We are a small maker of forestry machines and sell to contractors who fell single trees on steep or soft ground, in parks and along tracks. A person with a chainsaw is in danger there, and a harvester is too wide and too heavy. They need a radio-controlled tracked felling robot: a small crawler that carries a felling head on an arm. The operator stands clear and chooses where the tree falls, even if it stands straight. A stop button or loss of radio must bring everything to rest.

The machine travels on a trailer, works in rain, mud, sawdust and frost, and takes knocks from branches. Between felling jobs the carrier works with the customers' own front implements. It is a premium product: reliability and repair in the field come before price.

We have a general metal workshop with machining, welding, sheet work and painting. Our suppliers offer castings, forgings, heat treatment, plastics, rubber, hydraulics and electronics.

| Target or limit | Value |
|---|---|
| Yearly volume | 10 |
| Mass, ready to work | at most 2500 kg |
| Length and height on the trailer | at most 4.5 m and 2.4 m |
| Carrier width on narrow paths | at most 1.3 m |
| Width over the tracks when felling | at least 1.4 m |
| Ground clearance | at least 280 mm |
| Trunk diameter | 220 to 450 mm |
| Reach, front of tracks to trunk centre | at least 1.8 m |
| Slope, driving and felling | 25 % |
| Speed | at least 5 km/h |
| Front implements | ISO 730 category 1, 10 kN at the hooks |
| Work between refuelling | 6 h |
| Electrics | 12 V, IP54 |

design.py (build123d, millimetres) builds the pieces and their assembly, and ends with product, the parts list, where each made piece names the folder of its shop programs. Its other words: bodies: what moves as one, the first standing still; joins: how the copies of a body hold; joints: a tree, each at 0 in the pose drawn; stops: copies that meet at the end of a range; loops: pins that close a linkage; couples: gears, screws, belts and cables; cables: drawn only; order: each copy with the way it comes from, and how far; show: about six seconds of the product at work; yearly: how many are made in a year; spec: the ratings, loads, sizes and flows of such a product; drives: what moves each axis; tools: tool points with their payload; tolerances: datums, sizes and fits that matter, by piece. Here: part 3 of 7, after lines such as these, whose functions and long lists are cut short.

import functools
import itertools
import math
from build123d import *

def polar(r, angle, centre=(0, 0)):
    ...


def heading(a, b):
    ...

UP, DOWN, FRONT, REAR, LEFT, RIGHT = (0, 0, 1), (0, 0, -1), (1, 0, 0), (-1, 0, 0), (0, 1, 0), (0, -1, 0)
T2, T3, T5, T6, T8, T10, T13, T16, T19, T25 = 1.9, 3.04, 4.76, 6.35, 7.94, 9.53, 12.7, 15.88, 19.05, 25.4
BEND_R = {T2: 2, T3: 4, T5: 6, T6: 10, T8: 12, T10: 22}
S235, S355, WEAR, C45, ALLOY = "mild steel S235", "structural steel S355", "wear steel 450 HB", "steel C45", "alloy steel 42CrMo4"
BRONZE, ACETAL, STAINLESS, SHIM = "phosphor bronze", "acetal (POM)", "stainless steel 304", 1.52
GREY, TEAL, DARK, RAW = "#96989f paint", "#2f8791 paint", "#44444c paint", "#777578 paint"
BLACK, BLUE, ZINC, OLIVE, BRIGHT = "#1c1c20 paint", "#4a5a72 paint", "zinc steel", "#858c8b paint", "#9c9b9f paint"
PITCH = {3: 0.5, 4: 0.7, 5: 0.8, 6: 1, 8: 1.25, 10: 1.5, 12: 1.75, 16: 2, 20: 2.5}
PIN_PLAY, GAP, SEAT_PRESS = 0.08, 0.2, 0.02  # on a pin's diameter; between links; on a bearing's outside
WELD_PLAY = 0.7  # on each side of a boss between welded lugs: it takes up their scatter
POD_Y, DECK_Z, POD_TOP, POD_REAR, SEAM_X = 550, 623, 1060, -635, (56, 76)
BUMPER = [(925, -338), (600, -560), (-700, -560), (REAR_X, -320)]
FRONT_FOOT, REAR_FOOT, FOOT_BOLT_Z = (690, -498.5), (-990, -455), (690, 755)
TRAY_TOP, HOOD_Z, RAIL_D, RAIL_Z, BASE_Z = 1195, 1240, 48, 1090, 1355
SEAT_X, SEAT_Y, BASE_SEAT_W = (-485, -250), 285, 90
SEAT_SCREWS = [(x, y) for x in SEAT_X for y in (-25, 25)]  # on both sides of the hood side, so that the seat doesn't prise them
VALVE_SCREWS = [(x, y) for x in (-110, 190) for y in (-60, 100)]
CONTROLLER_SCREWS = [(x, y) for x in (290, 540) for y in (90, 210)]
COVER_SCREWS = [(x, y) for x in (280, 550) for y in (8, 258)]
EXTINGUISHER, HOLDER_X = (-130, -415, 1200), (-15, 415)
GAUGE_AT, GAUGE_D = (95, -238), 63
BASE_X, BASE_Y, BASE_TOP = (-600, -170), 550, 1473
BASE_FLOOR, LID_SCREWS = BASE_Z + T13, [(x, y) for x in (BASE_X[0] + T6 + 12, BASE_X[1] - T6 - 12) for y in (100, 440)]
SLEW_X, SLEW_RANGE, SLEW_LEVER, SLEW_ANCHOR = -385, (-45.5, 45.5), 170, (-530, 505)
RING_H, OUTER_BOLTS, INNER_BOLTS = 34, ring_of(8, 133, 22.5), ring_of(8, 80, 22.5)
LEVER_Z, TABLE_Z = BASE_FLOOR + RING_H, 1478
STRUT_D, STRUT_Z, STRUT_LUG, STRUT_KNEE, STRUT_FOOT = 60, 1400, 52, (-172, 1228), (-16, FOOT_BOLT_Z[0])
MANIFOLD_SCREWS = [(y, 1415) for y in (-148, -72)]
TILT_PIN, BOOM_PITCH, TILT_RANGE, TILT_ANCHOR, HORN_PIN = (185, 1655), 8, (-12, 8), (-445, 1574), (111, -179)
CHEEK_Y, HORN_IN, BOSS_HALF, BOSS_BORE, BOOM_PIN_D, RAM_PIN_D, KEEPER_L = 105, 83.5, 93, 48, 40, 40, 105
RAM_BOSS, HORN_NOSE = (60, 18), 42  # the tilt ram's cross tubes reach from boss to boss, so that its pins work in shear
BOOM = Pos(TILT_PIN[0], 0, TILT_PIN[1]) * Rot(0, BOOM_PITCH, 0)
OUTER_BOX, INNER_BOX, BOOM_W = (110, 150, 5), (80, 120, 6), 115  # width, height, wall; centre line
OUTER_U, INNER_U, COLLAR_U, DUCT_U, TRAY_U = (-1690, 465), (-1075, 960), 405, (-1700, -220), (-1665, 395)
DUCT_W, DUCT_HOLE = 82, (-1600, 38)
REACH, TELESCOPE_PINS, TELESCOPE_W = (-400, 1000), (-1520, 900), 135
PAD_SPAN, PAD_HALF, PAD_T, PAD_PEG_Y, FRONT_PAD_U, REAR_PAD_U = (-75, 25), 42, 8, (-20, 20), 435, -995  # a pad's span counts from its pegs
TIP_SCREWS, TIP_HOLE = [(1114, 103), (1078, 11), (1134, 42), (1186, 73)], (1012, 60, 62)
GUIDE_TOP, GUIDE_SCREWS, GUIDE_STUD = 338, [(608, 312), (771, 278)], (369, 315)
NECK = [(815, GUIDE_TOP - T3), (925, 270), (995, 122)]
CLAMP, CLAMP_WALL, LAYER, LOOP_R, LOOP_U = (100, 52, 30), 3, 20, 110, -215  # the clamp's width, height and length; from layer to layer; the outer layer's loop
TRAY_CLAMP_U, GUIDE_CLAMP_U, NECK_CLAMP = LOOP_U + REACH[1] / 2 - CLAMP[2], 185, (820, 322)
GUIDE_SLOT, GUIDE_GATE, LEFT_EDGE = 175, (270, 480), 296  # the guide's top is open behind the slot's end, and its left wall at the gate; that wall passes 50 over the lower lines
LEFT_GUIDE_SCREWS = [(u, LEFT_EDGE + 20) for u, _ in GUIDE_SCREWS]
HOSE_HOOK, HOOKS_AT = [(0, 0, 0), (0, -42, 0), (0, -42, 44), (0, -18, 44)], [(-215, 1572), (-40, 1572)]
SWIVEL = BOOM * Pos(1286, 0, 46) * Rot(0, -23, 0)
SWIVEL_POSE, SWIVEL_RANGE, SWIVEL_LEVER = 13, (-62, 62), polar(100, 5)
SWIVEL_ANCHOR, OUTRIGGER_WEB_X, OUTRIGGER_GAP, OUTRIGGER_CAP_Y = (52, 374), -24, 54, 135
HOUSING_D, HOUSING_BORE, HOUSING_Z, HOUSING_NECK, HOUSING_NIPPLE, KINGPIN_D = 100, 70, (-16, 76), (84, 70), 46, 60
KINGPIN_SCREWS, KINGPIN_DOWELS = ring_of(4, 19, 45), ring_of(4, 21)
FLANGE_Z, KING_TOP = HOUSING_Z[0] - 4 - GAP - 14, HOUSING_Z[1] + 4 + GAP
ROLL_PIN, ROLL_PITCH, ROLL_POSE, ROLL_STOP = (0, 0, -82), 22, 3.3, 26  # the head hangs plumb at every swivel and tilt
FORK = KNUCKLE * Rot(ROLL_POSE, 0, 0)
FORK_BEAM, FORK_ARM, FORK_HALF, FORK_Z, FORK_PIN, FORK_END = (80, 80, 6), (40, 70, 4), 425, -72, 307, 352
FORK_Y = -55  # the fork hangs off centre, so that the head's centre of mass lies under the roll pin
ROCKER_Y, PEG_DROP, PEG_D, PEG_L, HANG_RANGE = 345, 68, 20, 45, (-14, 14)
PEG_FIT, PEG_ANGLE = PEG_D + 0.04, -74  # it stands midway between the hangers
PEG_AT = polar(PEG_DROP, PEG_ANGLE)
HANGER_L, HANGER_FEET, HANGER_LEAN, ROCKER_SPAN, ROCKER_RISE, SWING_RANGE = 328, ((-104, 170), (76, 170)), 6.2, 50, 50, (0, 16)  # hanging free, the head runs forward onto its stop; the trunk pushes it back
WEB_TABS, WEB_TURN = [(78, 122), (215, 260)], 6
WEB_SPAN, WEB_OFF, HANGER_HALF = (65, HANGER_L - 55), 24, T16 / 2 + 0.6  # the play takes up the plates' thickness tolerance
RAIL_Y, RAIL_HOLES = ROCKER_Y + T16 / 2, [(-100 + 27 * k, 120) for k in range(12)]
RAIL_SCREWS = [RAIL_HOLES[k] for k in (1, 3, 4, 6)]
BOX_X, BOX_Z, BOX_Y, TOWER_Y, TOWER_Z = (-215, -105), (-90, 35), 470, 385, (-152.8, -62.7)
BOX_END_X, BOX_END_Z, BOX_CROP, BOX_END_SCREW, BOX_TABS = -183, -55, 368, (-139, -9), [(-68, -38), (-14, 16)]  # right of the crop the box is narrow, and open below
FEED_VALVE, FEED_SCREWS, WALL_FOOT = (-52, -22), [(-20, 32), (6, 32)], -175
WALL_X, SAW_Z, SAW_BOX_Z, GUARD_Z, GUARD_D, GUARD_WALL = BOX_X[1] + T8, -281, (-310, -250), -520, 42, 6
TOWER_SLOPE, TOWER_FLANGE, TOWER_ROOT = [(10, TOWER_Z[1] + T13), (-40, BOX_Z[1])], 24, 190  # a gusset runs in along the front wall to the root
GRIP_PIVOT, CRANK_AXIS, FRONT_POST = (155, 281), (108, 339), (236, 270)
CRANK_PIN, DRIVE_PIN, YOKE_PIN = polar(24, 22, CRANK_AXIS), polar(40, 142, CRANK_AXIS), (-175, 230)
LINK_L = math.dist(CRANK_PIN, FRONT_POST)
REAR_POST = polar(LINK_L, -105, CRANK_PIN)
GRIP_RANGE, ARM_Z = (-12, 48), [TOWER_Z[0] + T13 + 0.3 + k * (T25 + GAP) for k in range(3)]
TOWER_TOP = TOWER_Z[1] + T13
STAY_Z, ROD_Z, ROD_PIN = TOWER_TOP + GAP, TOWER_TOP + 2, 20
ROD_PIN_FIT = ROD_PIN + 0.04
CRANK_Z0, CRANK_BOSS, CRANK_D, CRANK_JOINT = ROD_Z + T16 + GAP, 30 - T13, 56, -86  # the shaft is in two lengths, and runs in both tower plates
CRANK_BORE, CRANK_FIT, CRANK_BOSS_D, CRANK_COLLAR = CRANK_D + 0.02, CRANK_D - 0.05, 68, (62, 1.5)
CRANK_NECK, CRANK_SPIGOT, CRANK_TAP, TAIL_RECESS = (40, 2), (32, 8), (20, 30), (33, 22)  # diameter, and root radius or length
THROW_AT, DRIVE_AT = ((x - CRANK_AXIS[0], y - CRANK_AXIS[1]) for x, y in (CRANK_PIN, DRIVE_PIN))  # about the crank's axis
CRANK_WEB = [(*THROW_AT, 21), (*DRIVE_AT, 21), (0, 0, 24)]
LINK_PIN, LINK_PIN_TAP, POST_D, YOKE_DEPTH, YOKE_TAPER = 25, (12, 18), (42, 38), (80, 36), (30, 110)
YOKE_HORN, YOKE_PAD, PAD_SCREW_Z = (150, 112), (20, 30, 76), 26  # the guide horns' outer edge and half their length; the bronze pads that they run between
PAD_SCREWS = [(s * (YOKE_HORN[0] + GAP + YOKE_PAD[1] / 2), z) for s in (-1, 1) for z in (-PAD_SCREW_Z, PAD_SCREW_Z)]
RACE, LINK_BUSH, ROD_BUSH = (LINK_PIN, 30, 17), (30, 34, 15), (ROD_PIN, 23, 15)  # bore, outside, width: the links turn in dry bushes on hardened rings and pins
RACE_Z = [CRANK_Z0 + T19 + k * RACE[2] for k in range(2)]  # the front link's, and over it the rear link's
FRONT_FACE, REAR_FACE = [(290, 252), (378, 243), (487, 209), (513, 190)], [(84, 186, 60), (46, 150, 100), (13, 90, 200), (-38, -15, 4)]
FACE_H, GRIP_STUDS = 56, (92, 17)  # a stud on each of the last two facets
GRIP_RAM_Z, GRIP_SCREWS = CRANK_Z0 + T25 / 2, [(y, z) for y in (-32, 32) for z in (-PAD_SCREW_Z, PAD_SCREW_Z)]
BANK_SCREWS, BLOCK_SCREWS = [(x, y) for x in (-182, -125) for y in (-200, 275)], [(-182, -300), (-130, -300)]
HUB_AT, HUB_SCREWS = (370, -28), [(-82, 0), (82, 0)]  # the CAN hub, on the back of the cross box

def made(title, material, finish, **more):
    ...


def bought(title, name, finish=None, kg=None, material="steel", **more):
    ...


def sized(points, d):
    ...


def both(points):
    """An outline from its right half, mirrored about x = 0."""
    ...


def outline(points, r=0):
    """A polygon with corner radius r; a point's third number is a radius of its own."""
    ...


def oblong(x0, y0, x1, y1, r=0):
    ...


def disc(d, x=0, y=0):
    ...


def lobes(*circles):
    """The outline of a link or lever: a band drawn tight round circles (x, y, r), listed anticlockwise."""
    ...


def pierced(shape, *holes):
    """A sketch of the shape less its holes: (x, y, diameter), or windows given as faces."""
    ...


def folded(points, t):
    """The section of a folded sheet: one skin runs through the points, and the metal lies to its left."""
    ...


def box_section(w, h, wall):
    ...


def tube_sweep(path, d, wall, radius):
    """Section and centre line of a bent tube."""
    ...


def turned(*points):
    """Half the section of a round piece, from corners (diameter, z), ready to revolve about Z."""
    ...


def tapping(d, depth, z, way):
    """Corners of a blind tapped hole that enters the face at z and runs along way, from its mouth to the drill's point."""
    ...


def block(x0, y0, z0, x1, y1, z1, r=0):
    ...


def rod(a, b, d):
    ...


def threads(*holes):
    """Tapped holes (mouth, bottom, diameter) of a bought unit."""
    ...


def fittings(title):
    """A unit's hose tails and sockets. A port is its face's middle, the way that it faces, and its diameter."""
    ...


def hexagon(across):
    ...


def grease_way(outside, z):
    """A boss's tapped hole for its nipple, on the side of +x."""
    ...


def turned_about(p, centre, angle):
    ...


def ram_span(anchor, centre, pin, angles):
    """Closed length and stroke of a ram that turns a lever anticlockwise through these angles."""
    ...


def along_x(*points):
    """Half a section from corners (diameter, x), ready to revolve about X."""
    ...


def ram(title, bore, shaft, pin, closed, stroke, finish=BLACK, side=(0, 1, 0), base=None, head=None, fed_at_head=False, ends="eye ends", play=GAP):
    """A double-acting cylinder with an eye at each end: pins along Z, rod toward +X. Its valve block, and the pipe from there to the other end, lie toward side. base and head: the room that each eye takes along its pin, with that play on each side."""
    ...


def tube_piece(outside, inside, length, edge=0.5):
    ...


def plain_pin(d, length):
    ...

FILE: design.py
@bought("Fire extinguisher", "powder fire extinguisher 2 kg in its vehicle holder", "#b41e3c paint", 3.6)
def make_fire_extinguisher():
    with BuildPart() as piece:
        revolve(along_x((0, 0), (70, 0), (100, 10), (110, 30), (110, 200), (98, 262), (62, 304), (32, 314), (32, 350), (0, 350)), Axis.X)
        add([block(325, -9, 0, 400, 9, 32, 4), *(block(x, -20, POD_TOP + T3 - EXTINGUISHER[2], x + 6, 20, -45) for x in (60, 220))])
        extrude(Pos(0, 0, POD_TOP + T3 - EXTINGUISHER[2]) * pierced(oblong(-28, -20, 428, 20, 8), *((x, 0, 6.6) for x in HOLDER_X)), 4)
    return piece.part


@bought("Pressure gauge", "pressure gauge 63 mm, 0 to 250 bar, glycerine filled, on a stud foot", "stainless steel", 0.3, threads=[{"male": True, "d": 6, "pitch": PITCH[6], "from": [0, 0, 0], "to": [0, 0, -8]}])
def make_pressure_gauge():
    with BuildPart() as piece:
        extrude(hexagon(22), 16)
        add([rod((0, 0, -8), (0, 0, 1), 6), rod((0, 0, 15), (0, 0, 32), 14), *fittings("Pressure gauge")])
        revolve(Pos(0, 0, 58) * along_x((0, -14), (GAUGE_D, -14), (GAUGE_D, 10), (GAUGE_D + 6, 10), (GAUGE_D + 6, 15), (GAUGE_D - 4, 17), (GAUGE_D - 6, 12), (0, 12)), Axis((0, 0, 58), FRONT))
    return piece.part


def valve_bank(sections, pitch, high):
    """A sectional valve along X on a foot: an inlet block, then a slice with two coils and a port block for each function."""
    solids = [block(0, -45, 0, 50 + sections * pitch, 45, high * 0.6, 4)]
    for k in range(sections):
        x = 50 + (k + 0.5) * pitch
        solids += [block(x - pitch / 2 + 2, -50, 8, x + pitch / 2 - 2, 50, high, 3), rod((x, -100, high * 0.55), (x, 100, high * 0.55), pitch - 8), block(x - 14, -22, high - 2, x + 14, 22, high + 14, 10)]
    return solids


@bought("Deck valve bank", "proportional valve bank, 6 sections, 12 V 1.5 A coils, 40 l/min, with pressure gauge", "#b9bcc2 paint", 19, "cast iron")
def make_deck_valve_bank():
    with BuildPart() as piece:
        extrude(pierced(oblong(-125, -75, 205, 115, 8), *sized(VALVE_SCREWS, 6.6)), 6)
        add([Pos(-90, 20, 0) * s for s in valve_bank(6, 30, 70)])
        add([rod((-40, -20, 25), (-40, -95, 25), 14), rod((-40, -90, 20), (-40, -90, 50), 14), rod((-55, -95, 70), (-25, -115, 70), 63), *fittings("Deck valve bank")[:3]])
    return piece.part


@bought("Mobile controller", "sealed mobile controller IP67, CAN, 12 V, 32 current-controlled outputs, with two-axis inclinometer", "#8e9094 paint", 1.6, "aluminium")
def make_mobile_controller():
    with BuildPart() as piece:
        extrude(pierced(oblong(275, 75, 555, 225, 8), *sized(CONTROLLER_SCREWS, 6.6)), 6)
        add([block(310, 80, 0, 520, 220, 50, 10), *(block(x, 90, 45, x + 6, 210, 62) for x in range(330, 510, 20)), *fittings("Mobile controller")])
    return piece.part

@made("Controller cover", S235, "#c6c9d6 paint")
def make_controller_cover():
    with BuildPart() as piece:
        extrude(Plane.YZ.offset(255) * folded([(-6, HOOD_Z), (28, HOOD_Z), (50, 1350), (216, 1350), (238, HOOD_Z), (272, HOOD_Z)], T2), 320)
        add([rod((x, y, HOOD_Z - 1), (x, y, HOOD_Z + 9), 6.6) for x, y in COVER_SCREWS], mode=Mode.SUBTRACT)
    return piece.part


def in_boom(u, w):
    """A point of the boom, in side view."""
    x, z = turned_about((u, w), (0, 0), -BOOM_PITCH)
    return TILT_PIN[0] + x, TILT_PIN[1] + z


def strut_path(rear):
    """The right strut's centre line; it ends over its foot bolt."""
    if rear:
        x, y = REAR_FOOT
        return [(BASE_X[0], y, 1390), (-715, y, 1390), (x, y, 1215), (x, y, FOOT_BOLT_Z[1] + STRUT_LUG)]
    in_foot = lambda a, z: (*polar(a, heading(*BUMPER[1::-1]), FRONT_FOOT), z)
    return [(BASE_X[1], -505, STRUT_Z), (-85, -505, STRUT_Z), in_foot(*STRUT_KNEE), in_foot(*polar(STRUT_LUG, heading(STRUT_FOOT, STRUT_KNEE), STRUT_FOOT))]


def mirrored(path):
    return [(x, -y, z) for x, y, z in path]


FRONT_STRUT, REAR_STRUT = strut_path(False), strut_path(True)
LEFT_STRUT = mirrored(FRONT_STRUT)
SLEW_RING = "four-point ball slewing ring 300 x 110 x 34, sealed, tilting moment 24 kN m"


@made("Base floor", S355, DARK)
def make_base_floor():
    with BuildPart() as piece:
        extrude(pierced(oblong(BASE_X[0], -BASE_Y, BASE_X[1], BASE_Y), (SLEW_X, 0, 196), *((SLEW_X + x, y, 17.5) for x, y in OUTER_BOLTS), *((x, s * (SEAT_Y + y), 13.5) for x, y in SEAT_SCREWS for s in (-1, 1)), (*SLEW_ANCHOR, 44), (SLEW_X - SLEW_LEVER, 0, 44), (-330, -370, 80), (-300, 380, 80)), T13)
    return piece.part


@made("Base wall", S355, DARK)
def make_base_wall():
    with BuildPart() as piece:
        extrude(pierced(oblong(T6 - BASE_Y, BASE_FLOOR, BASE_Y - T6, BASE_TOP), *sized(MANIFOLD_SCREWS, 8)), T6)
    return piece.part


@made("Lid tab", S235, DARK)
def make_lid_tab():
    with BuildPart() as piece:
        extrude(pierced(oblong(-12, -20, 12, 20), (0, 0, 6)), T8)
    return piece.part


@made("Base end", S355, DARK)
def make_base_end():
    with BuildPart() as piece:
        extrude(outline([(BASE_X[0], BASE_FLOOR), (BASE_X[1], BASE_FLOOR), (BASE_X[1], BASE_TOP), (BASE_X[0], BASE_TOP)]), T6)
    return piece.part


@made("Base lid", S235, DARK)
def make_base_lid():
    """One half, drawn about the slew axis."""
    with BuildPart() as piece:
        extrude(pierced(oblong(BASE_X[0] - SLEW_X + 2, 1, BASE_X[1] - SLEW_X - 2, BASE_Y - 2, 5), (0, 0, 208), (70, 215, 60), *((x - SLEW_X, y, 6.6) for x, y in LID_SCREWS)), T3)
    return piece.part


@made("Front strut right", S355, DARK)
def make_front_strut_right():
    with BuildPart() as piece:
        sweep(*tube_sweep(FRONT_STRUT, STRUT_D, 4, 150))
    return piece.part


@made("Front strut left", S355, DARK)
def make_front_strut_left():
    with BuildPart() as piece:
        add(make_front_strut_right().mirror(Plane.XZ))
    return piece.part


@made("Rear strut", S355, DARK)
def make_rear_strut():
    with BuildPart() as piece:
        sweep(*tube_sweep(REAR_STRUT, STRUT_D, 4, 150))
    return piece.part


@made("Strut gusset", S355, DARK)
def make_strut_gusset():
    with BuildPart() as piece:
        extrude(outline([(BASE_X[1], -475), (-75, -475), (-75, -462), (-135, -420, 60), (-158, -320), (BASE_X[1], -320)]), T6)
    return piece.part


@made("Strut cap", S355, DARK)
def make_strut_cap():
    with BuildPart() as piece:
        extrude(disc(70), T6)
    return piece.part


@made("Strut lug", S355, DARK)
def make_strut_lug():
    with BuildPart() as piece:
        extrude(pierced(outline([(-28, -T6), (-28, -STRUT_LUG - 24, 22), (28, -STRUT_LUG - 24, 22), (28, -T6)]), (0, -STRUT_LUG, 17.5)), T10)
    return piece.part


@bought("Arm manifold", "aluminium manifold with pressure reducing valve and 12 V 1.5 A arm enable solenoid", "#c4c6ca paint", 2.1, "aluminium")
def make_arm_manifold():
    with BuildPart() as piece:
        extrude(pierced(oblong(-160, 1350, -60, 1432, 3), *sized(MANIFOLD_SCREWS, 9)), 60)
        add([rod((y, z, 40), (y, z, 60), 15) for y, z in MANIFOLD_SCREWS], mode=Mode.SUBTRACT)
        add([rod((-160, 1385, 30), (-232, 1385, 30), 38), block(-215, 1400, 18, -185, 1425, 42), *fittings("Arm manifold")])
    return piece.part


@bought("Slewing ring outer", SLEW_RING, BLACK, 7.2, threads=threads(*(((x, y, 0), (x, y, 28), 16) for x, y in OUTER_BOLTS)))
def make_slewing_ring_outer():
    with BuildPart() as piece:
        revolve(turned((226, 0), (300, 0), (300, RING_H - 2), (226, RING_H - 2), (226, 20), (220, 20), (220, 14), (226, 14)), Axis.Z)
        add([rod((x, y, 0), (x, y, 28), 16) for x, y in OUTER_BOLTS], mode=Mode.SUBTRACT)
    return piece.part


@bought("Slewing ring inner", SLEW_RING, BLACK, 7)
def make_slewing_ring_inner():
    with BuildPart() as piece:
        revolve(turned((110, 2), (225.8, 2), (225.8, 13.9), (219.8, 13.9), (219.8, 20.1), (225.8, 20.1), (225.8, RING_H), (110, RING_H)), Axis.Z)
        add([rod((x, y, 0), (x, y, RING_H), 17.5) for x, y in INNER_BOLTS], mode=Mode.SUBTRACT)
    return piece.part


@made("Slew lever", S355, DARK)
def make_slew_lever():
    with BuildPart() as piece:
        extrude(pierced(lobes((0, 0, 108), (-SLEW_LEVER, 0, 26)), (0, 0, 100), (-SLEW_LEVER, 0, 25), *sized(INNER_BOLTS, 16)), T16)
    return piece.part


@made("Slew lever lug", S355, DARK)
def make_slew_lever_lug():
    """On the drum over the lever, with which it makes a clevis."""
    with BuildPart() as piece:
        extrude(pierced(outline([(-70, 62), (-SLEW_LEVER - 26, 22, 24), (-SLEW_LEVER - 26, -22, 24), (-70, -62)]), (0, 0, 200), (-SLEW_LEVER, 0, 25)), T10)
    return piece.part


@made("Slew drum", S355, DARK)
def make_slew_drum():
    with BuildPart() as piece:
        extrude(pierced(disc(200), (0, 0, 184)), TABLE_Z - LEVER_Z - T16)
    return piece.part


@made("Turntable", S355, DARK)
def make_turntable():
    with BuildPart() as piece:
        extrude(pierced(oblong(-105, -125, 135, 125, 25), (0, 0, 100)), T16)
    return piece.part


make_slew_ram_barrel, make_slew_ram_rod = ram("Slew ram", 63, 30, 25, *ram_span(SLEW_ANCHOR, (SLEW_X, 0), (SLEW_X - SLEW_LEVER, 0), SLEW_RANGE), base=40, play=WELD_PLAY)
make_tilt_ram_barrel, make_tilt_ram_rod = ram("Tilt ram", 80, 40, RAM_PIN_D, *ram_span(TILT_ANCHOR, TILT_PIN, in_boom(*HORN_PIN), [-a for a in TILT_RANGE]), side=(0, 0, -1), base=2 * (CHEEK_Y + T10 - RAM_BOSS[1]), head=2 * (HORN_IN + T10 - RAM_BOSS[1]), play=WELD_PLAY, fed_at_head=True, ends="bushed cross tubes")
make_telescope_ram_barrel, make_telescope_ram_rod = ram("Telescope ram", 50, 35, 25, TELESCOPE_PINS[1] - TELESCOPE_PINS[0] + REACH[0], REACH[1] - REACH[0], side=(0, 1, 0), base=100, head=68)
SWIVEL_RAM_Z = KING_TOP - 13  # the rod's eye hangs under the lever
OUTRIGGER_Z = SWIVEL_RAM_Z - OUTRIGGER_GAP / 2
make_swivel_ram_barrel, make_swivel_ram_rod = ram("Swivel ram", 40, 20, 20, *ram_span(SWIVEL_ANCHOR, (0, 0), SWIVEL_LEVER, SWIVEL_RANGE), base=OUTRIGGER_GAP, head=26)
SLEW_RAM_Z = LEVER_Z + T16 + make_slew_ram_rod.wide / 2
KEEPERS = {"boom": (TILT_PIN, 205), "anchor": (TILT_ANCHOR, -20), "horn": (HORN_PIN, 68)}  # pin, and the way its keeper points


def keeper_screw(name):
    return polar(KEEPER_L, KEEPERS[name][1], KEEPERS[name][0])


@made("Slew anchor lug", S355, DARK)
def make_slew_anchor_lug():
    """Two of them in the box's corner make the slew ram's clevis."""
    (x, y), back, end = SLEW_ANCHOR, BASE_X[0] + T6, BASE_Y - T6
    with BuildPart() as piece:
        extrude(pierced(outline([(back, end), (back, y - 27), (x + 30, y - 27, 24), (x + 70, end)]), (x, y, 25)), T10)
    return piece.part


@made("Bracket cheek", S355, DARK)
def make_bracket_cheek():
    table = TABLE_Z + T16
    edge = [(-470, table), (-256, table), (59, 1573, 200), (250, 1590, 62), (250, 1726, 62), (-432, 1648, 25), (-492, 1590, 25), (-492, 1535, 20)]
    with BuildPart() as piece:
        extrude(pierced(outline(edge), (*TILT_PIN, 70), (*TILT_ANCHOR, RAM_BOSS[0]), (-362, 1592, 60), (*keeper_screw("boom"), 12), (*keeper_screw("anchor"), 12)), T10)
    return piece.part


@made("Bracket web", S355, DARK)
def make_bracket_web():
    with BuildPart() as piece:
        extrude(pierced(oblong(-440, -CHEEK_Y, -60, CHEEK_Y), oblong(-430, -25, -330, 25, 24)), T10)
    return piece.part


@made("Hose hook", S235, DARK)
def make_hose_hook():
    """Bent from round bar; two of them hold the telescope's hoses to the right cheek."""
    with BuildPart() as piece:
        sweep(*tube_sweep(HOSE_HOOK, 6, 0, 12))
    return piece.part


@made("Pin ring", S355, DARK)
def make_pin_ring():
    with BuildPart() as piece:
        revolve(tube_piece(70, BOOM_PIN_D, CHEEK_Y + T10 - BOSS_HALF - 3 - WELD_PLAY), Axis.Z)
    return piece.part


@made("Ram pin boss", S355, DARK)
def make_ram_pin_boss():
    with BuildPart() as piece:
        revolve(tube_piece(RAM_BOSS[0], RAM_PIN_D, RAM_BOSS[1]), Axis.Z)
    return piece.part


@made("Boom boss", S355, DARK)
def make_boom_boss():
    with BuildPart() as piece:
        revolve(tube_piece(80, BOSS_BORE, 2 * BOSS_HALF), Axis.Z)
        add(grease_way(80, BOSS_HALF), mode=Mode.SUBTRACT)
    return piece.part


def bush_section(bore, outside, flange, lip, length):
    """A flanged bush, 0.06 tight in its seat; its bore is 0.08 over, for it closes when pressed. The flange stands on z = 0."""
    bore += 0.08
    return turned((bore + 1, lip), (flange, lip), (flange, 0), (outside + 0.06, 0), (outside + 0.06, 1 - length), (outside - 0.8, -length), (bore, -length), (bore, lip - 0.5))


def pin_section(d, length):
    """A pin, tapped for its keeper in the end at z = 0."""
    return turned(*tapping(12, 20, 0, -1)[::-1], (d - 1, 0), (d, -0.5), (d, 1.5 - length), (d - 3, -length), (0, -length))


BOOM_PIN_FIT, RAM_PIN_FIT, KINGPIN_FIT = BOOM_PIN_D - 0.06, RAM_PIN_D - 0.06, KINGPIN_D - 0.1


@made("Boom bush", BRONZE, "bronze")
def make_boom_bush():
    with BuildPart() as piece:
        revolve(bush_section(BOOM_PIN_D, BOSS_BORE, 64, 3, 45), Axis.Z)
    return piece.part


@made("Boom pin", ALLOY, "steel")
def make_boom_pin():
    with BuildPart() as piece:
        revolve(pin_section(BOOM_PIN_FIT, 2 * (CHEEK_Y + T10)), Axis.Z)
    return piece.part


@made("Anchor pin", ALLOY, "steel")
def make_anchor_pin():
    with BuildPart() as piece:
        revolve(pin_section(RAM_PIN_FIT, 2 * (CHEEK_Y + T10)), Axis.Z)
    return piece.part


@made("Horn pin", ALLOY, "steel")
def make_horn_pin():
    with BuildPart() as piece:
        revolve(pin_section(RAM_PIN_FIT, 2 * (HORN_IN + T10)), Axis.Z)
    return piece.part


@made("Pin keeper", S355, ZINC)
def make_pin_keeper():
    with BuildPart() as piece:
        extrude(pierced(lobes((0, 0, 28), (KEEPER_L, 0, 18)), (0, 0, 13.5), (KEEPER_L, 0, 13.5)), T6)
    return piece.part


def pad_holes(box, u, d):
    """Two holes in each of a box's four walls; the box lies along Z."""
    return [hole for a in PAD_PEG_Y for hole in (rod((-box[0], a, u), (box[0], a, u), d), rod((a, -box[1], u), (a, box[1], u), d))]


@made("Outer boom", S355, DARK)
def make_outer_boom():
    """Lies along Z, with w along Y."""
    w, u = TELESCOPE_W - BOOM_W, TELESCOPE_PINS[0]
    with BuildPart() as piece:
        extrude(Pos(0, 0, OUTER_U[0]) * box_section(*OUTER_BOX), OUTER_U[1] - OUTER_U[0])
        add([*pad_holes(OUTER_BOX, FRONT_PAD_U, 12), rod((-60, w, u), (0, w, u), 25), rod((0, w, u), (60, w, u), 20.5), rod((-60, DUCT_W - BOOM_W, DUCT_HOLE[0]), (0, DUCT_W - BOOM_W, DUCT_HOLE[0]), DUCT_HOLE[1])], mode=Mode.SUBTRACT)
    return piece.part


@made("Boom collar", S355, DARK)
def make_boom_collar():
    """One half: two such angles are laid on the boom, and welded at their corners."""
    x, y = OUTER_BOX[0] / 2, OUTER_BOX[1] / 2
    with BuildPart() as piece:
        extrude(Pos(0, 0, COLLAR_U) * folded([(-x, y), (x, y), (x, -y)], T5), OUTER_U[1] - COLLAR_U)
        add(pad_holes(OUTER_BOX, FRONT_PAD_U, 12), mode=Mode.SUBTRACT)
    return piece.part


@made("Hose duct", S235, DARK)
def make_hose_duct():
    with BuildPart() as piece:
        extrude(Pos(0, 0, DUCT_U[0]) * box_section(40, 60, 3), DUCT_U[1] - DUCT_U[0])
        add(rod((0, 0, DUCT_HOLE[0]), (30, 0, DUCT_HOLE[0]), DUCT_HOLE[1]), mode=Mode.SUBTRACT)
    return piece.part


@made("Hose tray", S235, "#4c505e paint")
def make_hose_tray():
    half, top = OUTER_BOX[0] / 2, BOOM_W + OUTER_BOX[1] / 2
    with BuildPart() as piece:
        extrude(Plane.YZ.offset(TRAY_U[0]) * folded([(-half, top + 36), (-half, top), (half, top), (half, top + 36)], T3), TRAY_U[1] - TRAY_U[0])
        add([rod((u, -60, top + 21), (u, 60, top + 21), 11) for u in (TRAY_U[0] + 25, TRAY_U[1] - 25)], mode=Mode.SUBTRACT)
        add(block(TRAY_CLAMP_U + CLAMP[2], half - T3 - BEND_R[T3] - 1, top - 1, TRAY_U[1] + 1, half + 1, top + 40), mode=Mode.SUBTRACT)
    return piece.part


@made("Boom horn", S355, DARK)
def make_boom_horn():
    edge = [(-58, 60), (-64, -48, 45), (45, -70, 90), *((HORN_PIN[0] + k * (HORN_NOSE - 5), HORN_PIN[1] - HORN_NOSE, HORN_NOSE - 3) for k in (-1, 1)), (185, -40, 110), (300, 26), (330, 26), (330, 60)]
    with BuildPart() as piece:
        extrude(pierced(outline(edge), (0, 0, 80), (*HORN_PIN, RAM_BOSS[0]), (*keeper_screw("horn"), 12)), T10)
    return piece.part


@made("Boom saddle", S355, DARK)
def make_boom_saddle():
    with BuildPart() as piece:
        extrude(oblong(50, -HORN_IN, 330, HORN_IN), T10)
    return piece.part


@made("Horn roof", S355, DARK)
def make_horn_roof():
    """Slopes from the horn's top edge up to the boom's wall."""
    slope = math.hypot(34, 48)
    with BuildPart() as piece:
        extrude(outline([(-58, 0), (330, 0), (400, slope), (-58, slope)]), T5)
    return piece.part


@made("Inner boom", S355, GREY)
def make_inner_boom():
    u = TELESCOPE_PINS[1]
    with BuildPart() as piece:
        extrude(Pos(0, 0, INNER_U[0]) * box_section(*INNER_BOX), INNER_U[1] - INNER_U[0])
        add([*pad_holes(INNER_BOX, REAR_PAD_U, 12), rod((0, 0, u), (0, 70, u), 20.5), rod((0, -70, u), (0, 0, u), 25)], mode=Mode.SUBTRACT)
    return piece.part


def pad_outline():
    """As wide as the boom, so that it bears near the corners."""
    return pierced(oblong(PAD_SPAN[0], -PAD_HALF, PAD_SPAN[1], PAD_HALF, 8), *((0, y, 12.2) for y in PAD_PEG_Y))


@made("Slide pad", ACETAL, "#e6e2d2 plastic")
def make_slide_pad():
    with BuildPart() as piece:
        extrude(pad_outline(), PAD_T)
    return piece.part


@made("Pad shim", S235, ZINC)
def make_pad_shim():
    """Chosen to leave the greased pads 0.5 of play; it takes up the tubes' tolerance, and wear."""
    with BuildPart() as piece:
        extrude(pad_outline(), SHIM)
    return piece.part


@made("Rod spacer", S355, ZINC)
def make_rod_spacer():
    with BuildPart() as piece:
        revolve(tube_piece(40, 25.2, TELESCOPE_W - make_telescope_ram_rod.wide / 2 - BOOM_W + INNER_BOX[1] / 2 - INNER_BOX[2]), Axis.Z)
    return piece.part


@made("Tip cheek", S355, GREY)
def make_tip_cheek():
    edge = [(885, 58), (940, 55, 20), (965, -2, 45), (1050, -2, 15), (1085, -20, 20), (1150, -12, 30), (1210, 60, 20), (1205, 100, 20), (1110, 125, 15), (1070, 112), (991, 118), (963, 178), (885, 178)]
    with BuildPart() as piece:
        extrude(pierced(outline(edge), TIP_HOLE, *sized(TIP_SCREWS, 17.5)), T10)
    return piece.part


@made("Tip plate", S355, RAW)
def make_tip_plate():
    edge = [(1095, 124, 14), (1218, 98, 32), (1218, 50, 30), (1152, -20, 60), (1075, -26, 20), (1052, 12, 12), (1094, 55, 70)]
    with BuildPart() as piece:
        extrude(pierced(outline(edge), *sized(TIP_SCREWS, 17.5)), T10)
    return piece.part


@made("Tip strap", S355, RAW)
def make_tip_strap():
    (u0, w0), (u1, w1) = TIP_SCREWS[:2]
    with BuildPart() as piece:
        extrude(pierced(lobes((u0, w0, 20), (u1, w1, 20)), (u1 - 38, w1 + 68, 104), (*TIP_SCREWS[2], 72), *sized(TIP_SCREWS[:2], 17.5)), T6)
    return piece.part


@made("Tip washer", S355, GREY)
def make_tip_washer():
    with BuildPart() as piece:
        extrude(pierced(disc(66), (0, 0, 17.5)), T6)
    return piece.part


@made("Tip shim", S235, ZINC)
def make_tip_shim():
    with BuildPart() as piece:
        extrude(pierced(lobes(*sized([TIP_SCREWS[k] for k in (0, 1, 3)], 16)), *sized(TIP_SCREWS, 17.5)), SHIM)
    return piece.part


@made("Neck side", S235, GREY)
def make_neck_side():
    with BuildPart() as piece:
        extrude(pierced(outline([(590, 296), (755, 252), (862, 240, 40), (892, 168), (973, 168), *NECK[1::-1], (590, NECK[0][1])]), *sized(GUIDE_SCREWS, 11)), T3)
    return piece.part


@made("Left neck side", S235, GREY)
def make_left_neck_side():
    """Cut back to pass over the lines that come up into the tray"""
    low = NECK_CLAMP[1] - CLAMP[1]
    with BuildPart() as piece:
        extrude(pierced(outline([(590, LEFT_EDGE), (780, LEFT_EDGE), (NECK_CLAMP[0] - 5, low), (880, low, 20), (905, 168), (973, 168), *NECK[1::-1], (590, NECK[0][1])]), *sized(LEFT_GUIDE_SCREWS, 11)), T3)
    return piece.part


@made("Neck top", S235, GREY)
def make_neck_top():
    with BuildPart() as piece:
        extrude(folded(NECK[::-1], T3), INNER_BOX[0] / 2 + T10, both=True)
    return piece.part


@made("Hose guide", S235, GREY)
def make_hose_guide():
    half, top = INNER_BOX[0] / 2 + T10 + 2 * T3, GUIDE_TOP + 4
    flat_half = half - T3 - BEND_R[T3] - 1
    with BuildPart() as piece:
        extrude(Plane.YZ.offset(25) * folded([(half, 240), (half, top), (-half, top), (-half, 240)], T3), 785)
        extrude(Plane.XZ * Sketch([outline([(20, 318), (330, 294), (740, 243), (812, 243), (812, 230), (20, 230)]), *(disc(11, *p) for p in (*GUIDE_SCREWS, GUIDE_STUD))]), 80, mode=Mode.SUBTRACT)
        extrude(Plane.XZ * Sketch([outline([(20, 318), (GUIDE_GATE[0], LEFT_EDGE), (812, LEFT_EDGE), (812, 230), (20, 230)]), *(disc(11, *p) for p in LEFT_GUIDE_SCREWS)]), -80, mode=Mode.SUBTRACT)
        add([block(GUIDE_GATE[0], flat_half, 230, GUIDE_GATE[1], half + 1, top + 1), block(0, 1 - flat_half, top - T3 - 1, GUIDE_SLOT, flat_half - 1, top + 1, 10), block(0, 0, 230, GUIDE_SLOT - 55, half + 1, top + 1)], mode=Mode.SUBTRACT)
    return piece.part


@bought("Hose clamp", "weld-on clamp for a flat hose bundle 94 x 44, rubber-lined, with a screwed cover", ZINC, 0.3)
def make_hose_clamp():
    """The lines run along X; its base lies on z = 0."""
    wide, high, long = CLAMP
    with BuildPart() as piece:
        extrude(Plane.YZ * pierced(oblong(-wide / 2, 0, wide / 2, high, 5), oblong(CLAMP_WALL - wide / 2, CLAMP_WALL, wide / 2 - CLAMP_WALL, high - 5, 3)), long)
        for y in (10 - wide / 2, wide / 2 - 10):
            extrude(Pos(long / 2, y, high) * hexagon(10), 4)
    return piece.part


@made("Lifting eye", S355, DARK)
def make_lifting_eye():
    """On the boom's left wall, beside the tray."""
    with BuildPart() as piece:
        extrude(pierced(outline([(-30, BOOM_W + 20), (30, BOOM_W + 20), (24, BOOM_W + 200, 23), (-24, BOOM_W + 200, 23)]), (0, BOOM_W + 176, 26)), T8)
    return piece.part


def in_swivel(u, w):
    """A point of the boom, in the swivel's side view."""
    at = (SWIVEL.inverse() * BOOM * Pos(u, 0, w)).position
    return at.X, at.Z


TONGUE_IN = INNER_BOX[0] / 2 - T16 - SHIM  # the tongues go between the cheeks with room, and shims fill the gap


@made("Swivel housing", S355, RAW)
def make_swivel_housing():
    """Its neck lets the ram's rod pass."""
    high, (neck, low) = HOUSING_Z[1] - HOUSING_Z[0], HOUSING_NECK
    with BuildPart() as piece:
        revolve(turned((HOUSING_BORE + 1, 0), (HOUSING_D - 1, 0), (HOUSING_D, 0.5), (HOUSING_D, low - 0.5), (HOUSING_D - 1, low), (neck, low), (neck, high - 0.5), (neck - 1, high), (HOUSING_BORE + 1, high), (HOUSING_BORE, high - 0.5), (HOUSING_BORE, 0.5)), Axis.Z)
        add(grease_way(HOUSING_D, HOUSING_NIPPLE), mode=Mode.SUBTRACT)
    return piece.part


@made("Swivel tongue", S355, RAW)
def make_swivel_tongue():
    front, foot = -math.sqrt(HOUSING_D ** 2 / 4 - TONGUE_IN ** 2), HOUSING_Z[0] + T8
    with BuildPart() as piece:
        extrude(pierced(outline([(-190, foot), (front, foot), (front, HOUSING_Z[1] - 4), (-70, HOUSING_Z[1] - 4, 30), (-150, 150, 20), (-232, 52, 20)]), *((*in_swivel(*p), 16) for p in TIP_SCREWS)), T16)
    return piece.part


@made("Swivel floor", S355, RAW)
def make_swivel_floor():
    """Its tail shields the hoses."""
    with BuildPart() as piece:
        extrude(pierced(lobes((0, 0, 68), (-325, 0, 32)), (0, 0, HOUSING_D), (-325, 0, 14)), T8)
    return piece.part


@made("Outrigger", S355, RAW)
def make_outrigger():
    """Its front edge clears the rod's bolt."""
    x, y = SWIVEL_ANCHOR
    with BuildPart() as piece:
        extrude(pierced(outline([(-10, 20), (45, 0), (56, 22, 10), (10, 70, 20), (10, 125, 30), (x + 10, 200, 30), (x + 25, y + 23, 23), (x - 22, y + 23, 23), (-38, y - 70, 10), (-48, 120, 60), (-38, 20)]), (0, 0, HOUSING_D), (x, y, 20)), T8)
    return piece.part


@made("Outrigger web", S355, RAW)
def make_outrigger_web():
    """With the cap it makes a channel round the ram, and runs on to the housing."""
    root, end = math.sqrt(HOUSING_D ** 2 / 4 - (OUTRIGGER_WEB_X + T8) ** 2), SWIVEL_ANCHOR[1] - 55
    with BuildPart() as piece:
        extrude(outline([(root, 0), (end, 0), (end, OUTRIGGER_GAP), (OUTRIGGER_CAP_Y, OUTRIGGER_GAP), (root, 30)]), T8)
    return piece.part


@made("Outrigger gusset", S355, RAW)
def make_outrigger_gusset():
    """Under the web; it takes the ram's moment into the housing."""
    root = math.sqrt(HOUSING_D ** 2 / 4 - (OUTRIGGER_WEB_X + T8) ** 2)
    with BuildPart() as piece:
        extrude(outline([(root, 0), (root, -40), (120, -34), (240, -8), (240, 0)]), T8)
    return piece.part


@made("Outrigger cap", S355, RAW)
def make_outrigger_cap():
    x, y = SWIVEL_ANCHOR
    with BuildPart() as piece:
        extrude(pierced(outline([(-38, OUTRIGGER_CAP_Y), (10, OUTRIGGER_CAP_Y), (x + 10, 200, 30), (x + 25, y + 23, 23), (x - 22, y + 23, 23), (-38, y - 70)], 10), (x, y, 20)), T8)
    return piece.part


@made("Swivel cheek", S355, RAW)
def make_swivel_cheek():
    """Boxes the housing in. The hoses are tied to its ear."""
    foot, top = HOUSING_Z[0] + T8, HOUSING_Z[1] - 2
    with BuildPart() as piece:
        extrude(pierced(outline([(-45, foot), (40, foot), (40, top, 6), (-24, top, 8), (-24, 104, 10), (-2, 136, 4), (-40, 132, 12), (-52, 100, 12), (-45, top, 20)]), (-35, 116, 10)), T6)
    return piece.part


@made("Kingpin bush", BRONZE, "bronze")
def make_kingpin_bush():
    with BuildPart() as piece:
        revolve(bush_section(KINGPIN_D, HOUSING_BORE, HOUSING_NECK[0], 4, 35), Axis.Z)
    return piece.part


@made("Kingpin", S355, RAW)
def make_kingpin():
    with BuildPart() as piece:
        revolve(turned((0, FLANGE_Z), (128, FLANGE_Z), (130, FLANGE_Z + 1), (130, FLANGE_Z + 14), (KINGPIN_FIT, FLANGE_Z + 14), (KINGPIN_FIT, KING_TOP - 1), (KINGPIN_FIT - 2, KING_TOP), (0, KING_TOP)), Axis.Z)
        add([Solid.revolve(turned((0, KING_TOP), *tapping(12, 24, KING_TOP, -1)), 360, Axis.Z).moved(Pos(x, y, 0)) for x, y in KINGPIN_SCREWS], mode=Mode.SUBTRACT)
        add([Solid.revolve(turned((0, KING_TOP), (10, KING_TOP), (10, KING_TOP - 16), (9.7, KING_TOP - 16), (9.7, KING_TOP - 16.5), (0, KING_TOP - 19.4)), 360, Axis.Z).moved(Pos(x, y, 0)) for x, y in KINGPIN_DOWELS], mode=Mode.SUBTRACT)
    return piece.part


@made("Swivel lever", S355, RAW)
def make_swivel_lever():
    """Four dowels carry its torque, in holes that are reamed through it and the kingpin together; its screws are set with thread lock."""
    with BuildPart() as piece:
        extrude(pierced(lobes((0, 0, 45), (*SWIVEL_LEVER, 22)), (*SWIVEL_LEVER, 20), *sized(KINGPIN_SCREWS, 13), *sized(KINGPIN_DOWELS, 10)), T16)
    return piece.part


@made("Roll cheek", S355, RAW)
def make_roll_cheek():
    """Drawn about the roll pin; its lower edge is the stop."""
    rise = lambda x: (FLANGE_Z - ROLL_PIN[2]) / math.cos(math.radians(ROLL_PITCH)) + x * math.tan(math.radians(ROLL_PITCH))
    low = (FORK_Z + FORK_BEAM[1] / 2 + (25 + T10) * math.sin(math.radians(ROLL_STOP))) / math.cos(math.radians(ROLL_STOP))
    with BuildPart() as piece:
        extrude(pierced(outline([(-38, low), (38, low), (38, rise(38)), (-38, rise(-38))]), (0, 0, 18)), T10)
    return piece.part


@made("Roll tube", S355, RAW)
def make_roll_tube():
    with BuildPart() as piece:
        revolve(tube_piece(50, 25, FORK_BEAM[0] - 2 * GAP), Axis.Z)
        add(grease_way(50, FORK_BEAM[0] / 2 - GAP), mode=Mode.SUBTRACT)
    return piece.part


@made("Fork beam", S355, RAW)
def make_fork_beam():
    with BuildPart() as piece:
        extrude(box_section(*FORK_BEAM), FORK_HALF, both=True)
    return piece.part


@made("Beam cap", S235, RAW)
def make_beam_cap():
    with BuildPart() as piece:
        extrude(oblong(-39, -39, 39, 39, 11), T5)
    return piece.part


@made("Fork arm", S355, RAW)
def make_fork_arm():
    with BuildPart() as piece:
        extrude(Pos(0, 0, FORK_BEAM[0] / 2) * box_section(*FORK_ARM), FORK_END - FORK_BEAM[0] / 2)
        add(rod((-30, 0, FORK_PIN), (30, 0, FORK_PIN), 20), mode=Mode.SUBTRACT)
    return piece.part


@made("Arm cap", S235, RAW)
def make_arm_cap():
    with BuildPart() as piece:
        extrude(oblong(-19, -34, 19, 34, 7), T3)
    return piece.part


@made("Fork gusset", S355, RAW)
def make_fork_gusset():
    with BuildPart() as piece:
        extrude(outline([(0, 0), (110, 0), (110, 10), (10, 110), (0, 110)]), T8)
    return piece.part


def roll_lug(hole):
    return pierced(outline([(-75, FORK_Z - 25), (75, FORK_Z - 25), (75, FORK_Z + 30), (20, 25, 18), (-20, 25, 18), (-75, FORK_Z + 30)]), (0, 0, hole))


@made("Front roll lug", S355, RAW)
def make_front_roll_lug():
    with BuildPart() as piece:
        extrude(roll_lug(25), T13)
    return piece.part


@made("Rear roll lug", S355, RAW)
def make_rear_roll_lug():
    with BuildPart() as piece:
        extrude(roll_lug(20.5), T13)
    return piece.part


@made("Fork spacer", S355, RAW)
def make_fork_spacer():
    with BuildPart() as piece:
        extrude(pierced(lobes((0, 0, 18), (*PEG_AT, 17)), (0, 0, 20), (*PEG_AT, PEG_D)), T16)
    return piece.part


@made("Stop peg", ALLOY, "steel")
def make_stop_peg():
    with BuildPart() as piece:
        revolve(plain_pin(PEG_FIT, PEG_L), Axis.Z)
    return piece.part


@made("Arm stay", S235, RAW)
def make_arm_stay():
    """Stands on the right fork arm's end, and keeps the hoses off the hangers."""
    with BuildPart() as piece:
        extrude(disc(8), 250)
    return piece.part


def meeting(a, ra, b, rb):
    """The point ra from a and rb from b, to the left of the line from a to b."""
    span = math.dist(a, b)
    return polar(ra, heading(a, b) + math.degrees(math.acos((ra ** 2 + span ** 2 - rb ** 2) / (2 * ra * span))), a)


REAR_TOP = polar(HANGER_L, 90 - HANGER_LEAN, HANGER_FEET[0])
HANGER_TOPS = (REAR_TOP, meeting(REAR_TOP, ROCKER_SPAN, HANGER_FEET[1], HANGER_L))
ROCKER_TURN = heading(*HANGER_TOPS)
HANG_PIN = polar(ROCKER_RISE, ROCKER_TURN - 90, polar(ROCKER_SPAN / 2, ROCKER_TURN, REAR_TOP))
HEAD = FORK * Pos(FORK_PIN - HANG_PIN[0], FORK_Y, FORK_Z - HANG_PIN[1])


STOP_LOBE = (WEB_SPAN[1] - 20, WEB_OFF - 15)
WEB_PLACE = Pos(*STOP_LOBE) * Rot(0, 0, WEB_TURN) * Pos(-STOP_LOBE[0], WEB_OFF - STOP_LOBE[1])  # along the shank, and square to the rocker's lobe


def hanger_plate(hole):
    """Pins on the x axis, the foot's at 0; the shank stands off to +y, clear of the rocker's pin."""
    top, slots = HANGER_L, [WEB_PLACE * oblong(a - GAP, -GAP, b + GAP, T8 + GAP) for a, b in WEB_TABS]
    return pierced(outline([(-27, -26, 24), (30, -26, 20), (45, -14, 20), (top - 40, 14, 12), (top - 22, -22, 18), (top + 23, -22, 20), (top + 23, 58, 30), (-27, 24, 24)]), (0, 0, hole), (top, 0, hole), *slots)


@made("Outer hanger plate", S355, RAW)
def make_outer_hanger_plate():
    with BuildPart() as piece:
        extrude(hanger_plate(20), T8)
    return piece.part


@made("Inner hanger plate", S355, RAW)
def make_inner_hanger_plate():
    with BuildPart() as piece:
        extrude(hanger_plate(16.5), T8)
    return piece.part


@made("Hanger web", S355, RAW)
def make_hanger_web():
    """Its tabs are plug-welded in the plates' slots."""
    with BuildPart() as piece:
        extrude(oblong(WEB_SPAN[0], -HANGER_HALF, WEB_SPAN[1], HANGER_HALF), T8)
        for a, b in WEB_TABS:
            extrude(oblong(a, -HANGER_HALF - 6, b, HANGER_HALF + 6), T8)
    return piece.part


@made("Rocker", S355, RAW)
def make_rocker():
    """Drawn about the fork pin. The slot takes the stop peg, and a lobe on each side meets a hanger's web at the end of the swing."""
    ends = [polar(PEG_DROP, PEG_ANGLE - ROCKER_TURN + HANG_RANGE[1] * k / 2) for k in range(-2, 3)]
    tops, stops = [(k * ROCKER_SPAN / 2, ROCKER_RISE) for k in (-1, 1)], []
    for k, side in enumerate((-1, 1)):
        rear = polar(HANGER_L, heading(REAR_TOP, HANGER_FEET[0]) - SWING_RANGE[k], REAR_TOP)
        feet = (rear, meeting(HANGER_TOPS[1], HANGER_L, rear, math.dist(*HANGER_FEET)))
        down = heading(HANGER_TOPS[k], feet[k]) - ROCKER_TURN
        stops.append(polar(STOP_LOBE[1], down + side * 90, polar(HANGER_L - STOP_LOBE[0], down, tops[k])))
    with BuildPart() as piece:
        extrude(pierced(lobes((*tops[0], 20), (*stops[0], 15), (*ends[0], 22), (*ends[2], 22), (*ends[-1], 22), (*stops[1], 15), (*tops[1], 20)), (0, 0, 16.5), *sized(tops, 20), lobes(*sized(ends, PEG_D / 2 + 0.25))), T16)
    return piece.part


@made("Hanger foot", S355, RAW)
def make_hanger_foot():
    (x0, z), (x1, _) = HANGER_FEET
    with BuildPart() as piece:
        extrude(pierced(outline([(x0 - 27, 102, 8), (x1 + 30, 102, 8), (x1 + 30, z + 26, 24), (x1 - 26, z + 26, 24), (x1 - 32, 146, 10), (x0 + 32, 146, 10), (x0 + 26, z + 26, 24), (x0 - 27, z + 26, 24)]), *sized(HANGER_FEET, 20), *sized(RAIL_SCREWS, 12)), T16)
    return piece.part


@made("Hanger rail", S355, RAW)
def make_hanger_rail():
    with BuildPart() as piece:
        extrude(pierced(outline([(-205, BOX_Z[1]), (92, BOX_Z[1], 30), (232, 112, 14), (216, 139, 12), (-100, 139, 40)]), *sized(RAIL_HOLES[1:], 13.5), (36, 55, 14)), T10)
    return piece.part


@made("Rail gusset", S355, RAW)
def make_rail_gusset():
    with BuildPart() as piece:
        extrude(outline([(0, 0), (205, 0), (205, 10), (0, BOX_Y - RAIL_Y - T10)]), T8)
    return piece.part

@made("Cross box", S355, RAW)
def make_cross_box():
    """Top and back; the yoke goes in through the slot."""
    with BuildPart() as piece:
        extrude(Plane.XZ * folded([(BOX_X[1], BOX_Z[1]), (BOX_X[0], BOX_Z[1]), (BOX_X[0], BOX_Z[0] + T6)], T8), BOX_Y, both=True)
        add(block(BOX_X[0] - 20, -BOX_Y - 20, BOX_Z[0], BOX_END_X, -BOX_CROP, BOX_Z[1] + 1, 8), mode=Mode.SUBTRACT)
        extrude(Plane.YZ.offset(BOX_X[0] - 1) * Sketch([oblong(-256, GRIP_RAM_Z - 14, 256, GRIP_RAM_Z + 14, 10), *(disc(12, y, GRIP_RAM_Z + z) for y, z in GRIP_SCREWS + PAD_SCREWS), *(disc(6, HUB_AT[0] + y, HUB_AT[1] + z) for y, z in HUB_SCREWS)]), T8 + 2, mode=Mode.SUBTRACT)
        extrude(Plane.XY.offset(BOX_Z[1] + 1) * Sketch([*(disc(8, *p) for p in BANK_SCREWS + BLOCK_SCREWS), *(disc(34, YOKE_PIN[0] + 5.5, s * YOKE_PIN[1]) for s in (-1, 1))]), -T8 - 2, mode=Mode.SUBTRACT)
    return piece.part


@made("Box floor", S355, RAW)
def make_box_floor():
    with BuildPart() as piece:
        extrude(pierced(oblong(BOX_X[0], -TOWER_Y, BOX_X[1], BOX_Y), *((YOKE_PIN[0], s * YOKE_PIN[1], 36) for s in (-1, 1))), T6)
    return piece.part


@made("Box end", S355, BRIGHT)
def make_box_end():
    """The front wall's tabs are welded in its slots."""
    edge = [(BOX_END_X, BOX_END_Z, 4), (-150, BOX_END_Z + 4, 40), (-122, -72, 30), (-114, BOX_Z[0] - 6, 5), (WALL_X + 8, BOX_Z[0] - 6, 5), (WALL_X + 8, BOX_Z[1], 4), (BOX_END_X, BOX_Z[1], 6)]
    with BuildPart() as piece:
        extrude(pierced(outline(edge), (*BOX_END_SCREW, 12), *(oblong(BOX_X[1] - GAP, low - GAP, WALL_X + GAP, high + GAP) for low, high in BOX_TABS)), T6)
    return piece.part


@made("Front wall", S355, RAW)
def make_front_wall():
    edge = both([(150, -120, 30), (250, WALL_FOOT, 20), (TOWER_Y, WALL_FOOT), (TOWER_Y, BOX_Z[0]), (BOX_Y, BOX_Z[0]), (BOX_Y, BOX_Z[1])])
    tabs = [p for low, high in BOX_TABS for p in ((-BOX_Y, low), (-BOX_Y - T5, low), (-BOX_Y - T5, high), (-BOX_Y, high))]
    windows = [oblong(s * 266 - 46, TOWER_TOP, s * 266 + 46, ROD_Z + T16 + 5, 6) for s in (-1, 1)]
    with BuildPart() as piece:
        extrude(pierced(outline([*edge[:7], *tabs[::-1], *edge[7:]]), *windows, oblong(-YOKE_HORN[0] - 4, GRIP_RAM_Z - 14, YOKE_HORN[0] + 4, GRIP_RAM_Z + 14, 3), *((y, GRIP_RAM_Z + z, 12) for y, z in PAD_SCREWS)), T8)
    return piece.part


@made("Tower side", S355, RAW)
def make_tower_side():
    with BuildPart() as piece:
        extrude(pierced(outline([(WALL_X, BOX_Z[1]), (WALL_X, WALL_FOOT), (-50, WALL_FOOT, 20), (-20, SAW_BOX_Z[1]), (135, SAW_BOX_Z[1]), (135, TOWER_TOP), *TOWER_SLOPE]), (45, -104, 14), (112, -172, 14), *((FEED_VALVE[0] + x, FEED_VALVE[1] + z, 6) for x, z in FEED_SCREWS)), T8)
    return piece.part


@made("Tower flange", S355, RAW)
def make_tower_flange():
    """Along the tower side's sloping edge."""
    with BuildPart() as piece:
        extrude(oblong(6, 0, math.dist(*TOWER_SLOPE) - 6, TOWER_FLANGE), T8)
    return piece.part


@made("Tower gusset", S355, RAW)
def make_tower_gusset():
    """In line with the cross box's floor, which takes the tower's bending from it"""
    with BuildPart() as piece:
        extrude(outline([(WALL_X, TOWER_ROOT), (WALL_X + 12, TOWER_ROOT), (70, TOWER_Y - T8 - 12), (70, TOWER_Y - T8), (WALL_X, TOWER_Y - T8)]), T6)
    return piece.part


def tower_plate(*holes):
    return pierced(outline([(WALL_X, TOWER_Y - T8), (135, TOWER_Y - T8), (199, 288, 34), (172, 238, 30), (125, 250, 20), (20, 305, 80), (WALL_X, 270)]), *holes)


@made("Upper tower plate", S355, RAW)
def make_upper_tower_plate():
    with BuildPart() as piece:
        extrude(tower_plate((*GRIP_PIVOT, 25), (*CRANK_AXIS, CRANK_BORE)), T13)
    return piece.part


@made("Crank boss", S355, RAW)
def make_crank_boss():
    """Welded on a mandrel under the upper tower plate, and bored in line with both plates."""
    with BuildPart() as piece:
        revolve(tube_piece(CRANK_BOSS_D, CRANK_BORE, CRANK_BOSS), Axis.Z)
        add(grease_way(CRANK_BOSS_D, 8), mode=Mode.SUBTRACT)
    return piece.part


@made("Lower tower plate", S355, RAW)
def make_lower_tower_plate():
    with BuildPart() as piece:
        extrude(tower_plate((*GRIP_PIVOT, 20.5), (*CRANK_AXIS, CRANK_BORE)), T13)
    return piece.part


@made("Front gripper arm", WEAR, RAW)
def make_front_gripper_arm():
    x, y = GRIP_PIVOT
    with BuildPart() as piece:
        extrude(pierced(outline([(x - 34, y - 34, 32), (215, y - 38, 60), *FRONT_FACE, (522, 208, 4), (492, 236, 40), (385, 284, 200), (240, 306, 200), (x - 34, y + 38, 32)]), (x, y, 25), (*FRONT_POST, LINK_PIN)), T25)
    return piece.part


@made("Rear gripper arm", WEAR, DARK)
def make_rear_gripper_arm():
    x, y = GRIP_PIVOT
    with BuildPart() as piece:
        extrude(pierced(outline([(x + 48, y + 2, 28), (x - 2, y + 48, 28), (62, 236, 100), (8, 164, 150), (-22, 100, 200), (-58, -6, 4), *REAR_FACE[::-1]]), (x, y, 25), (*REAR_POST, LINK_PIN)), T25)
    return piece.part


@made("Gripper face", S355, RAW)
def make_gripper_face():
    with BuildPart() as piece:
        extrude(folded(FRONT_FACE[::-1], T5), FACE_H)
    return piece.part


@made("Grip stud", S355, RAW)
def make_grip_stud():
    with BuildPart() as piece:
        revolve(turned((0, 0), (14, 0), (14, 3), (6, 7), (0, 7)), Axis.Z)
    return piece.part


@made("Arm hub", S355, RAW)
def make_arm_hub():
    """Doubles the length of a rear arm's bore."""
    with BuildPart() as piece:
        revolve(tube_piece(50, 25, T25 + GAP), Axis.Z)
    return piece.part


@made("Front stay", S355, RAW)
def make_front_stay():
    """Ties the front post to the top of the pivot, so that the link's pull does not cock the arm."""
    with BuildPart() as piece:
        extrude(pierced(lobes((*GRIP_PIVOT, 25), (*FRONT_POST, 31)), (*GRIP_PIVOT, 25), (*FRONT_POST, POST_D[0])), T10)
    return piece.part


def journal(z, links):
    """The end of a pin that carries the races of so many links from z up. It ends short of them, so that its end washer clamps them."""
    top, d = z + links * RACE[2] - 0.6, LINK_PIN - PIN_PLAY
    return [(d, z), (d, top - 0.6), (d - 1.2, top), *tapping(*LINK_PIN_TAP, top, -1)]


def post_section(d, length):
    """Its spigot goes through the arm, and is welded from below; its shoulder stands on z = 0, with a fillet weld of 6 round it."""
    return turned((0, 3 - T25), (LINK_PIN - PIN_PLAY, 3 - T25), (LINK_PIN - PIN_PLAY, 0), (d, 0), (d, length - 1), (d - 2, length), *journal(length, 1))


@made("Front post", S355, RAW)
def make_front_post():
    with BuildPart() as piece:
        revolve(post_section(POST_D[0] - PIN_PLAY, RACE_Z[0] - ARM_Z[0] - T25), Axis.Z)
    return piece.part


@made("Short rear post", S355, RAW)
def make_short_rear_post():
    with BuildPart() as piece:
        revolve(post_section(POST_D[1], RACE_Z[1] - ARM_Z[2] - T25), Axis.Z)
    return piece.part


@made("Long rear post", ALLOY, RAW)
def make_long_rear_post():
    with BuildPart() as piece:
        revolve(post_section(POST_D[1], RACE_Z[1] - ARM_Z[1] - T25), Axis.Z)
    return piece.part


@made("Crank", ALLOY, DARK)
def make_crank():
    """Shaft, web and pin are one piece, quenched and tempered. The neck lets the drive rod's eye pass. Drawn about its axis."""
    (spigot, long), (collar, thick), (neck, root) = CRANK_SPIGOT, CRANK_COLLAR, CRANK_NECK
    low, ledge = CRANK_JOINT - long, STAY_Z + thick
    with BuildPart() as piece:
        revolve(turned(*tapping(*CRANK_TAP, low, 1)[::-1], (spigot - 1, low), (spigot - 0.1, low + 0.5), (spigot - 0.1, CRANK_JOINT), (CRANK_FIT - 1, CRANK_JOINT), (CRANK_FIT, CRANK_JOINT + 0.5), (CRANK_FIT, STAY_Z),
                       (collar, STAY_Z), (collar, ledge), (neck, ledge), (neck, CRANK_Z0), (0, CRANK_Z0)), Axis.Z)
        extrude(Pos(0, 0, CRANK_Z0) * pierced(lobes(*CRANK_WEB), (*DRIVE_AT, ROD_PIN)), T19)
        fillet(piece.edges().filter_by(GeomType.CIRCLE).filter_by(lambda edge: math.isclose(edge.radius, neck / 2)), root)
        add(Pos(*THROW_AT) * Solid.revolve(turned((0, RACE_Z[0]), *journal(RACE_Z[0], 2)), 360, Axis.Z))
    return piece.part


@made("Right crank", ALLOY, DARK)
def make_right_crank():
    with BuildPart() as piece:
        add(make_crank().mirror(Plane.XZ))
    return piece.part


CRANK_FLOAT = 1.2  # under the welded tower, whose height scatters
TAIL_FOOT = TOWER_Z[0] - CRANK_FLOAT - 4


@made("Crank tail", C45, ZINC)
def make_crank_tail():
    """Comes up through the lower tower plate, and is drawn against the crank's shaft by a class 10.9 screw."""
    d, top, hole, (spigot, long), (recess, deep) = CRANK_D - 0.15, CRANK_JOINT, CRANK_TAP[0] + 2, CRANK_SPIGOT, TAIL_RECESS
    with BuildPart() as piece:
        revolve(turned((recess, TAIL_FOOT), (CRANK_BOSS_D, TAIL_FOOT), (CRANK_BOSS_D, TAIL_FOOT + 4), (d, TAIL_FOOT + 4), (d, top - 0.5), (d - 1, top),
                       (spigot, top), (spigot, top - long - 1), (hole, top - long - 1), (hole, TAIL_FOOT + deep), (recess, TAIL_FOOT + deep)), Axis.Z)
    return piece.part


@made("Drive pin", ALLOY, "steel")
def make_drive_pin():
    """Hardened, and pressed into the crank after painting."""
    with BuildPart() as piece:
        revolve(plain_pin(ROD_PIN_FIT, T16 + T19 - 1), Axis.Z)
    return piece.part


@made("Gripper link", S355, DARK)
def make_gripper_link():
    """Along x, bored for its bushes."""
    with BuildPart() as piece:
        extrude(pierced(lobes((0, 0, 30), (LINK_L, 0, 30)), (0, 0, LINK_BUSH[1]), (LINK_L, 0, LINK_BUSH[1])), T16)
    return piece.part


@made("Drive rod", S355, RAW)
def make_drive_rod():
    """Relieved where it passes the crank shaft."""
    length = math.dist(YOKE_PIN, DRIVE_PIN)
    with BuildPart() as piece:
        extrude(oblong(0, -13, length, 13), T16)
        extrude(Sketch([disc(36, x) for x in (0, length)]), T16)
        extrude(Sketch([disc(ROD_BUSH[1]), disc(ROD_BUSH[1], length), disc(44, length - 27, -29)]), T16, mode=Mode.SUBTRACT)
    return piece.part
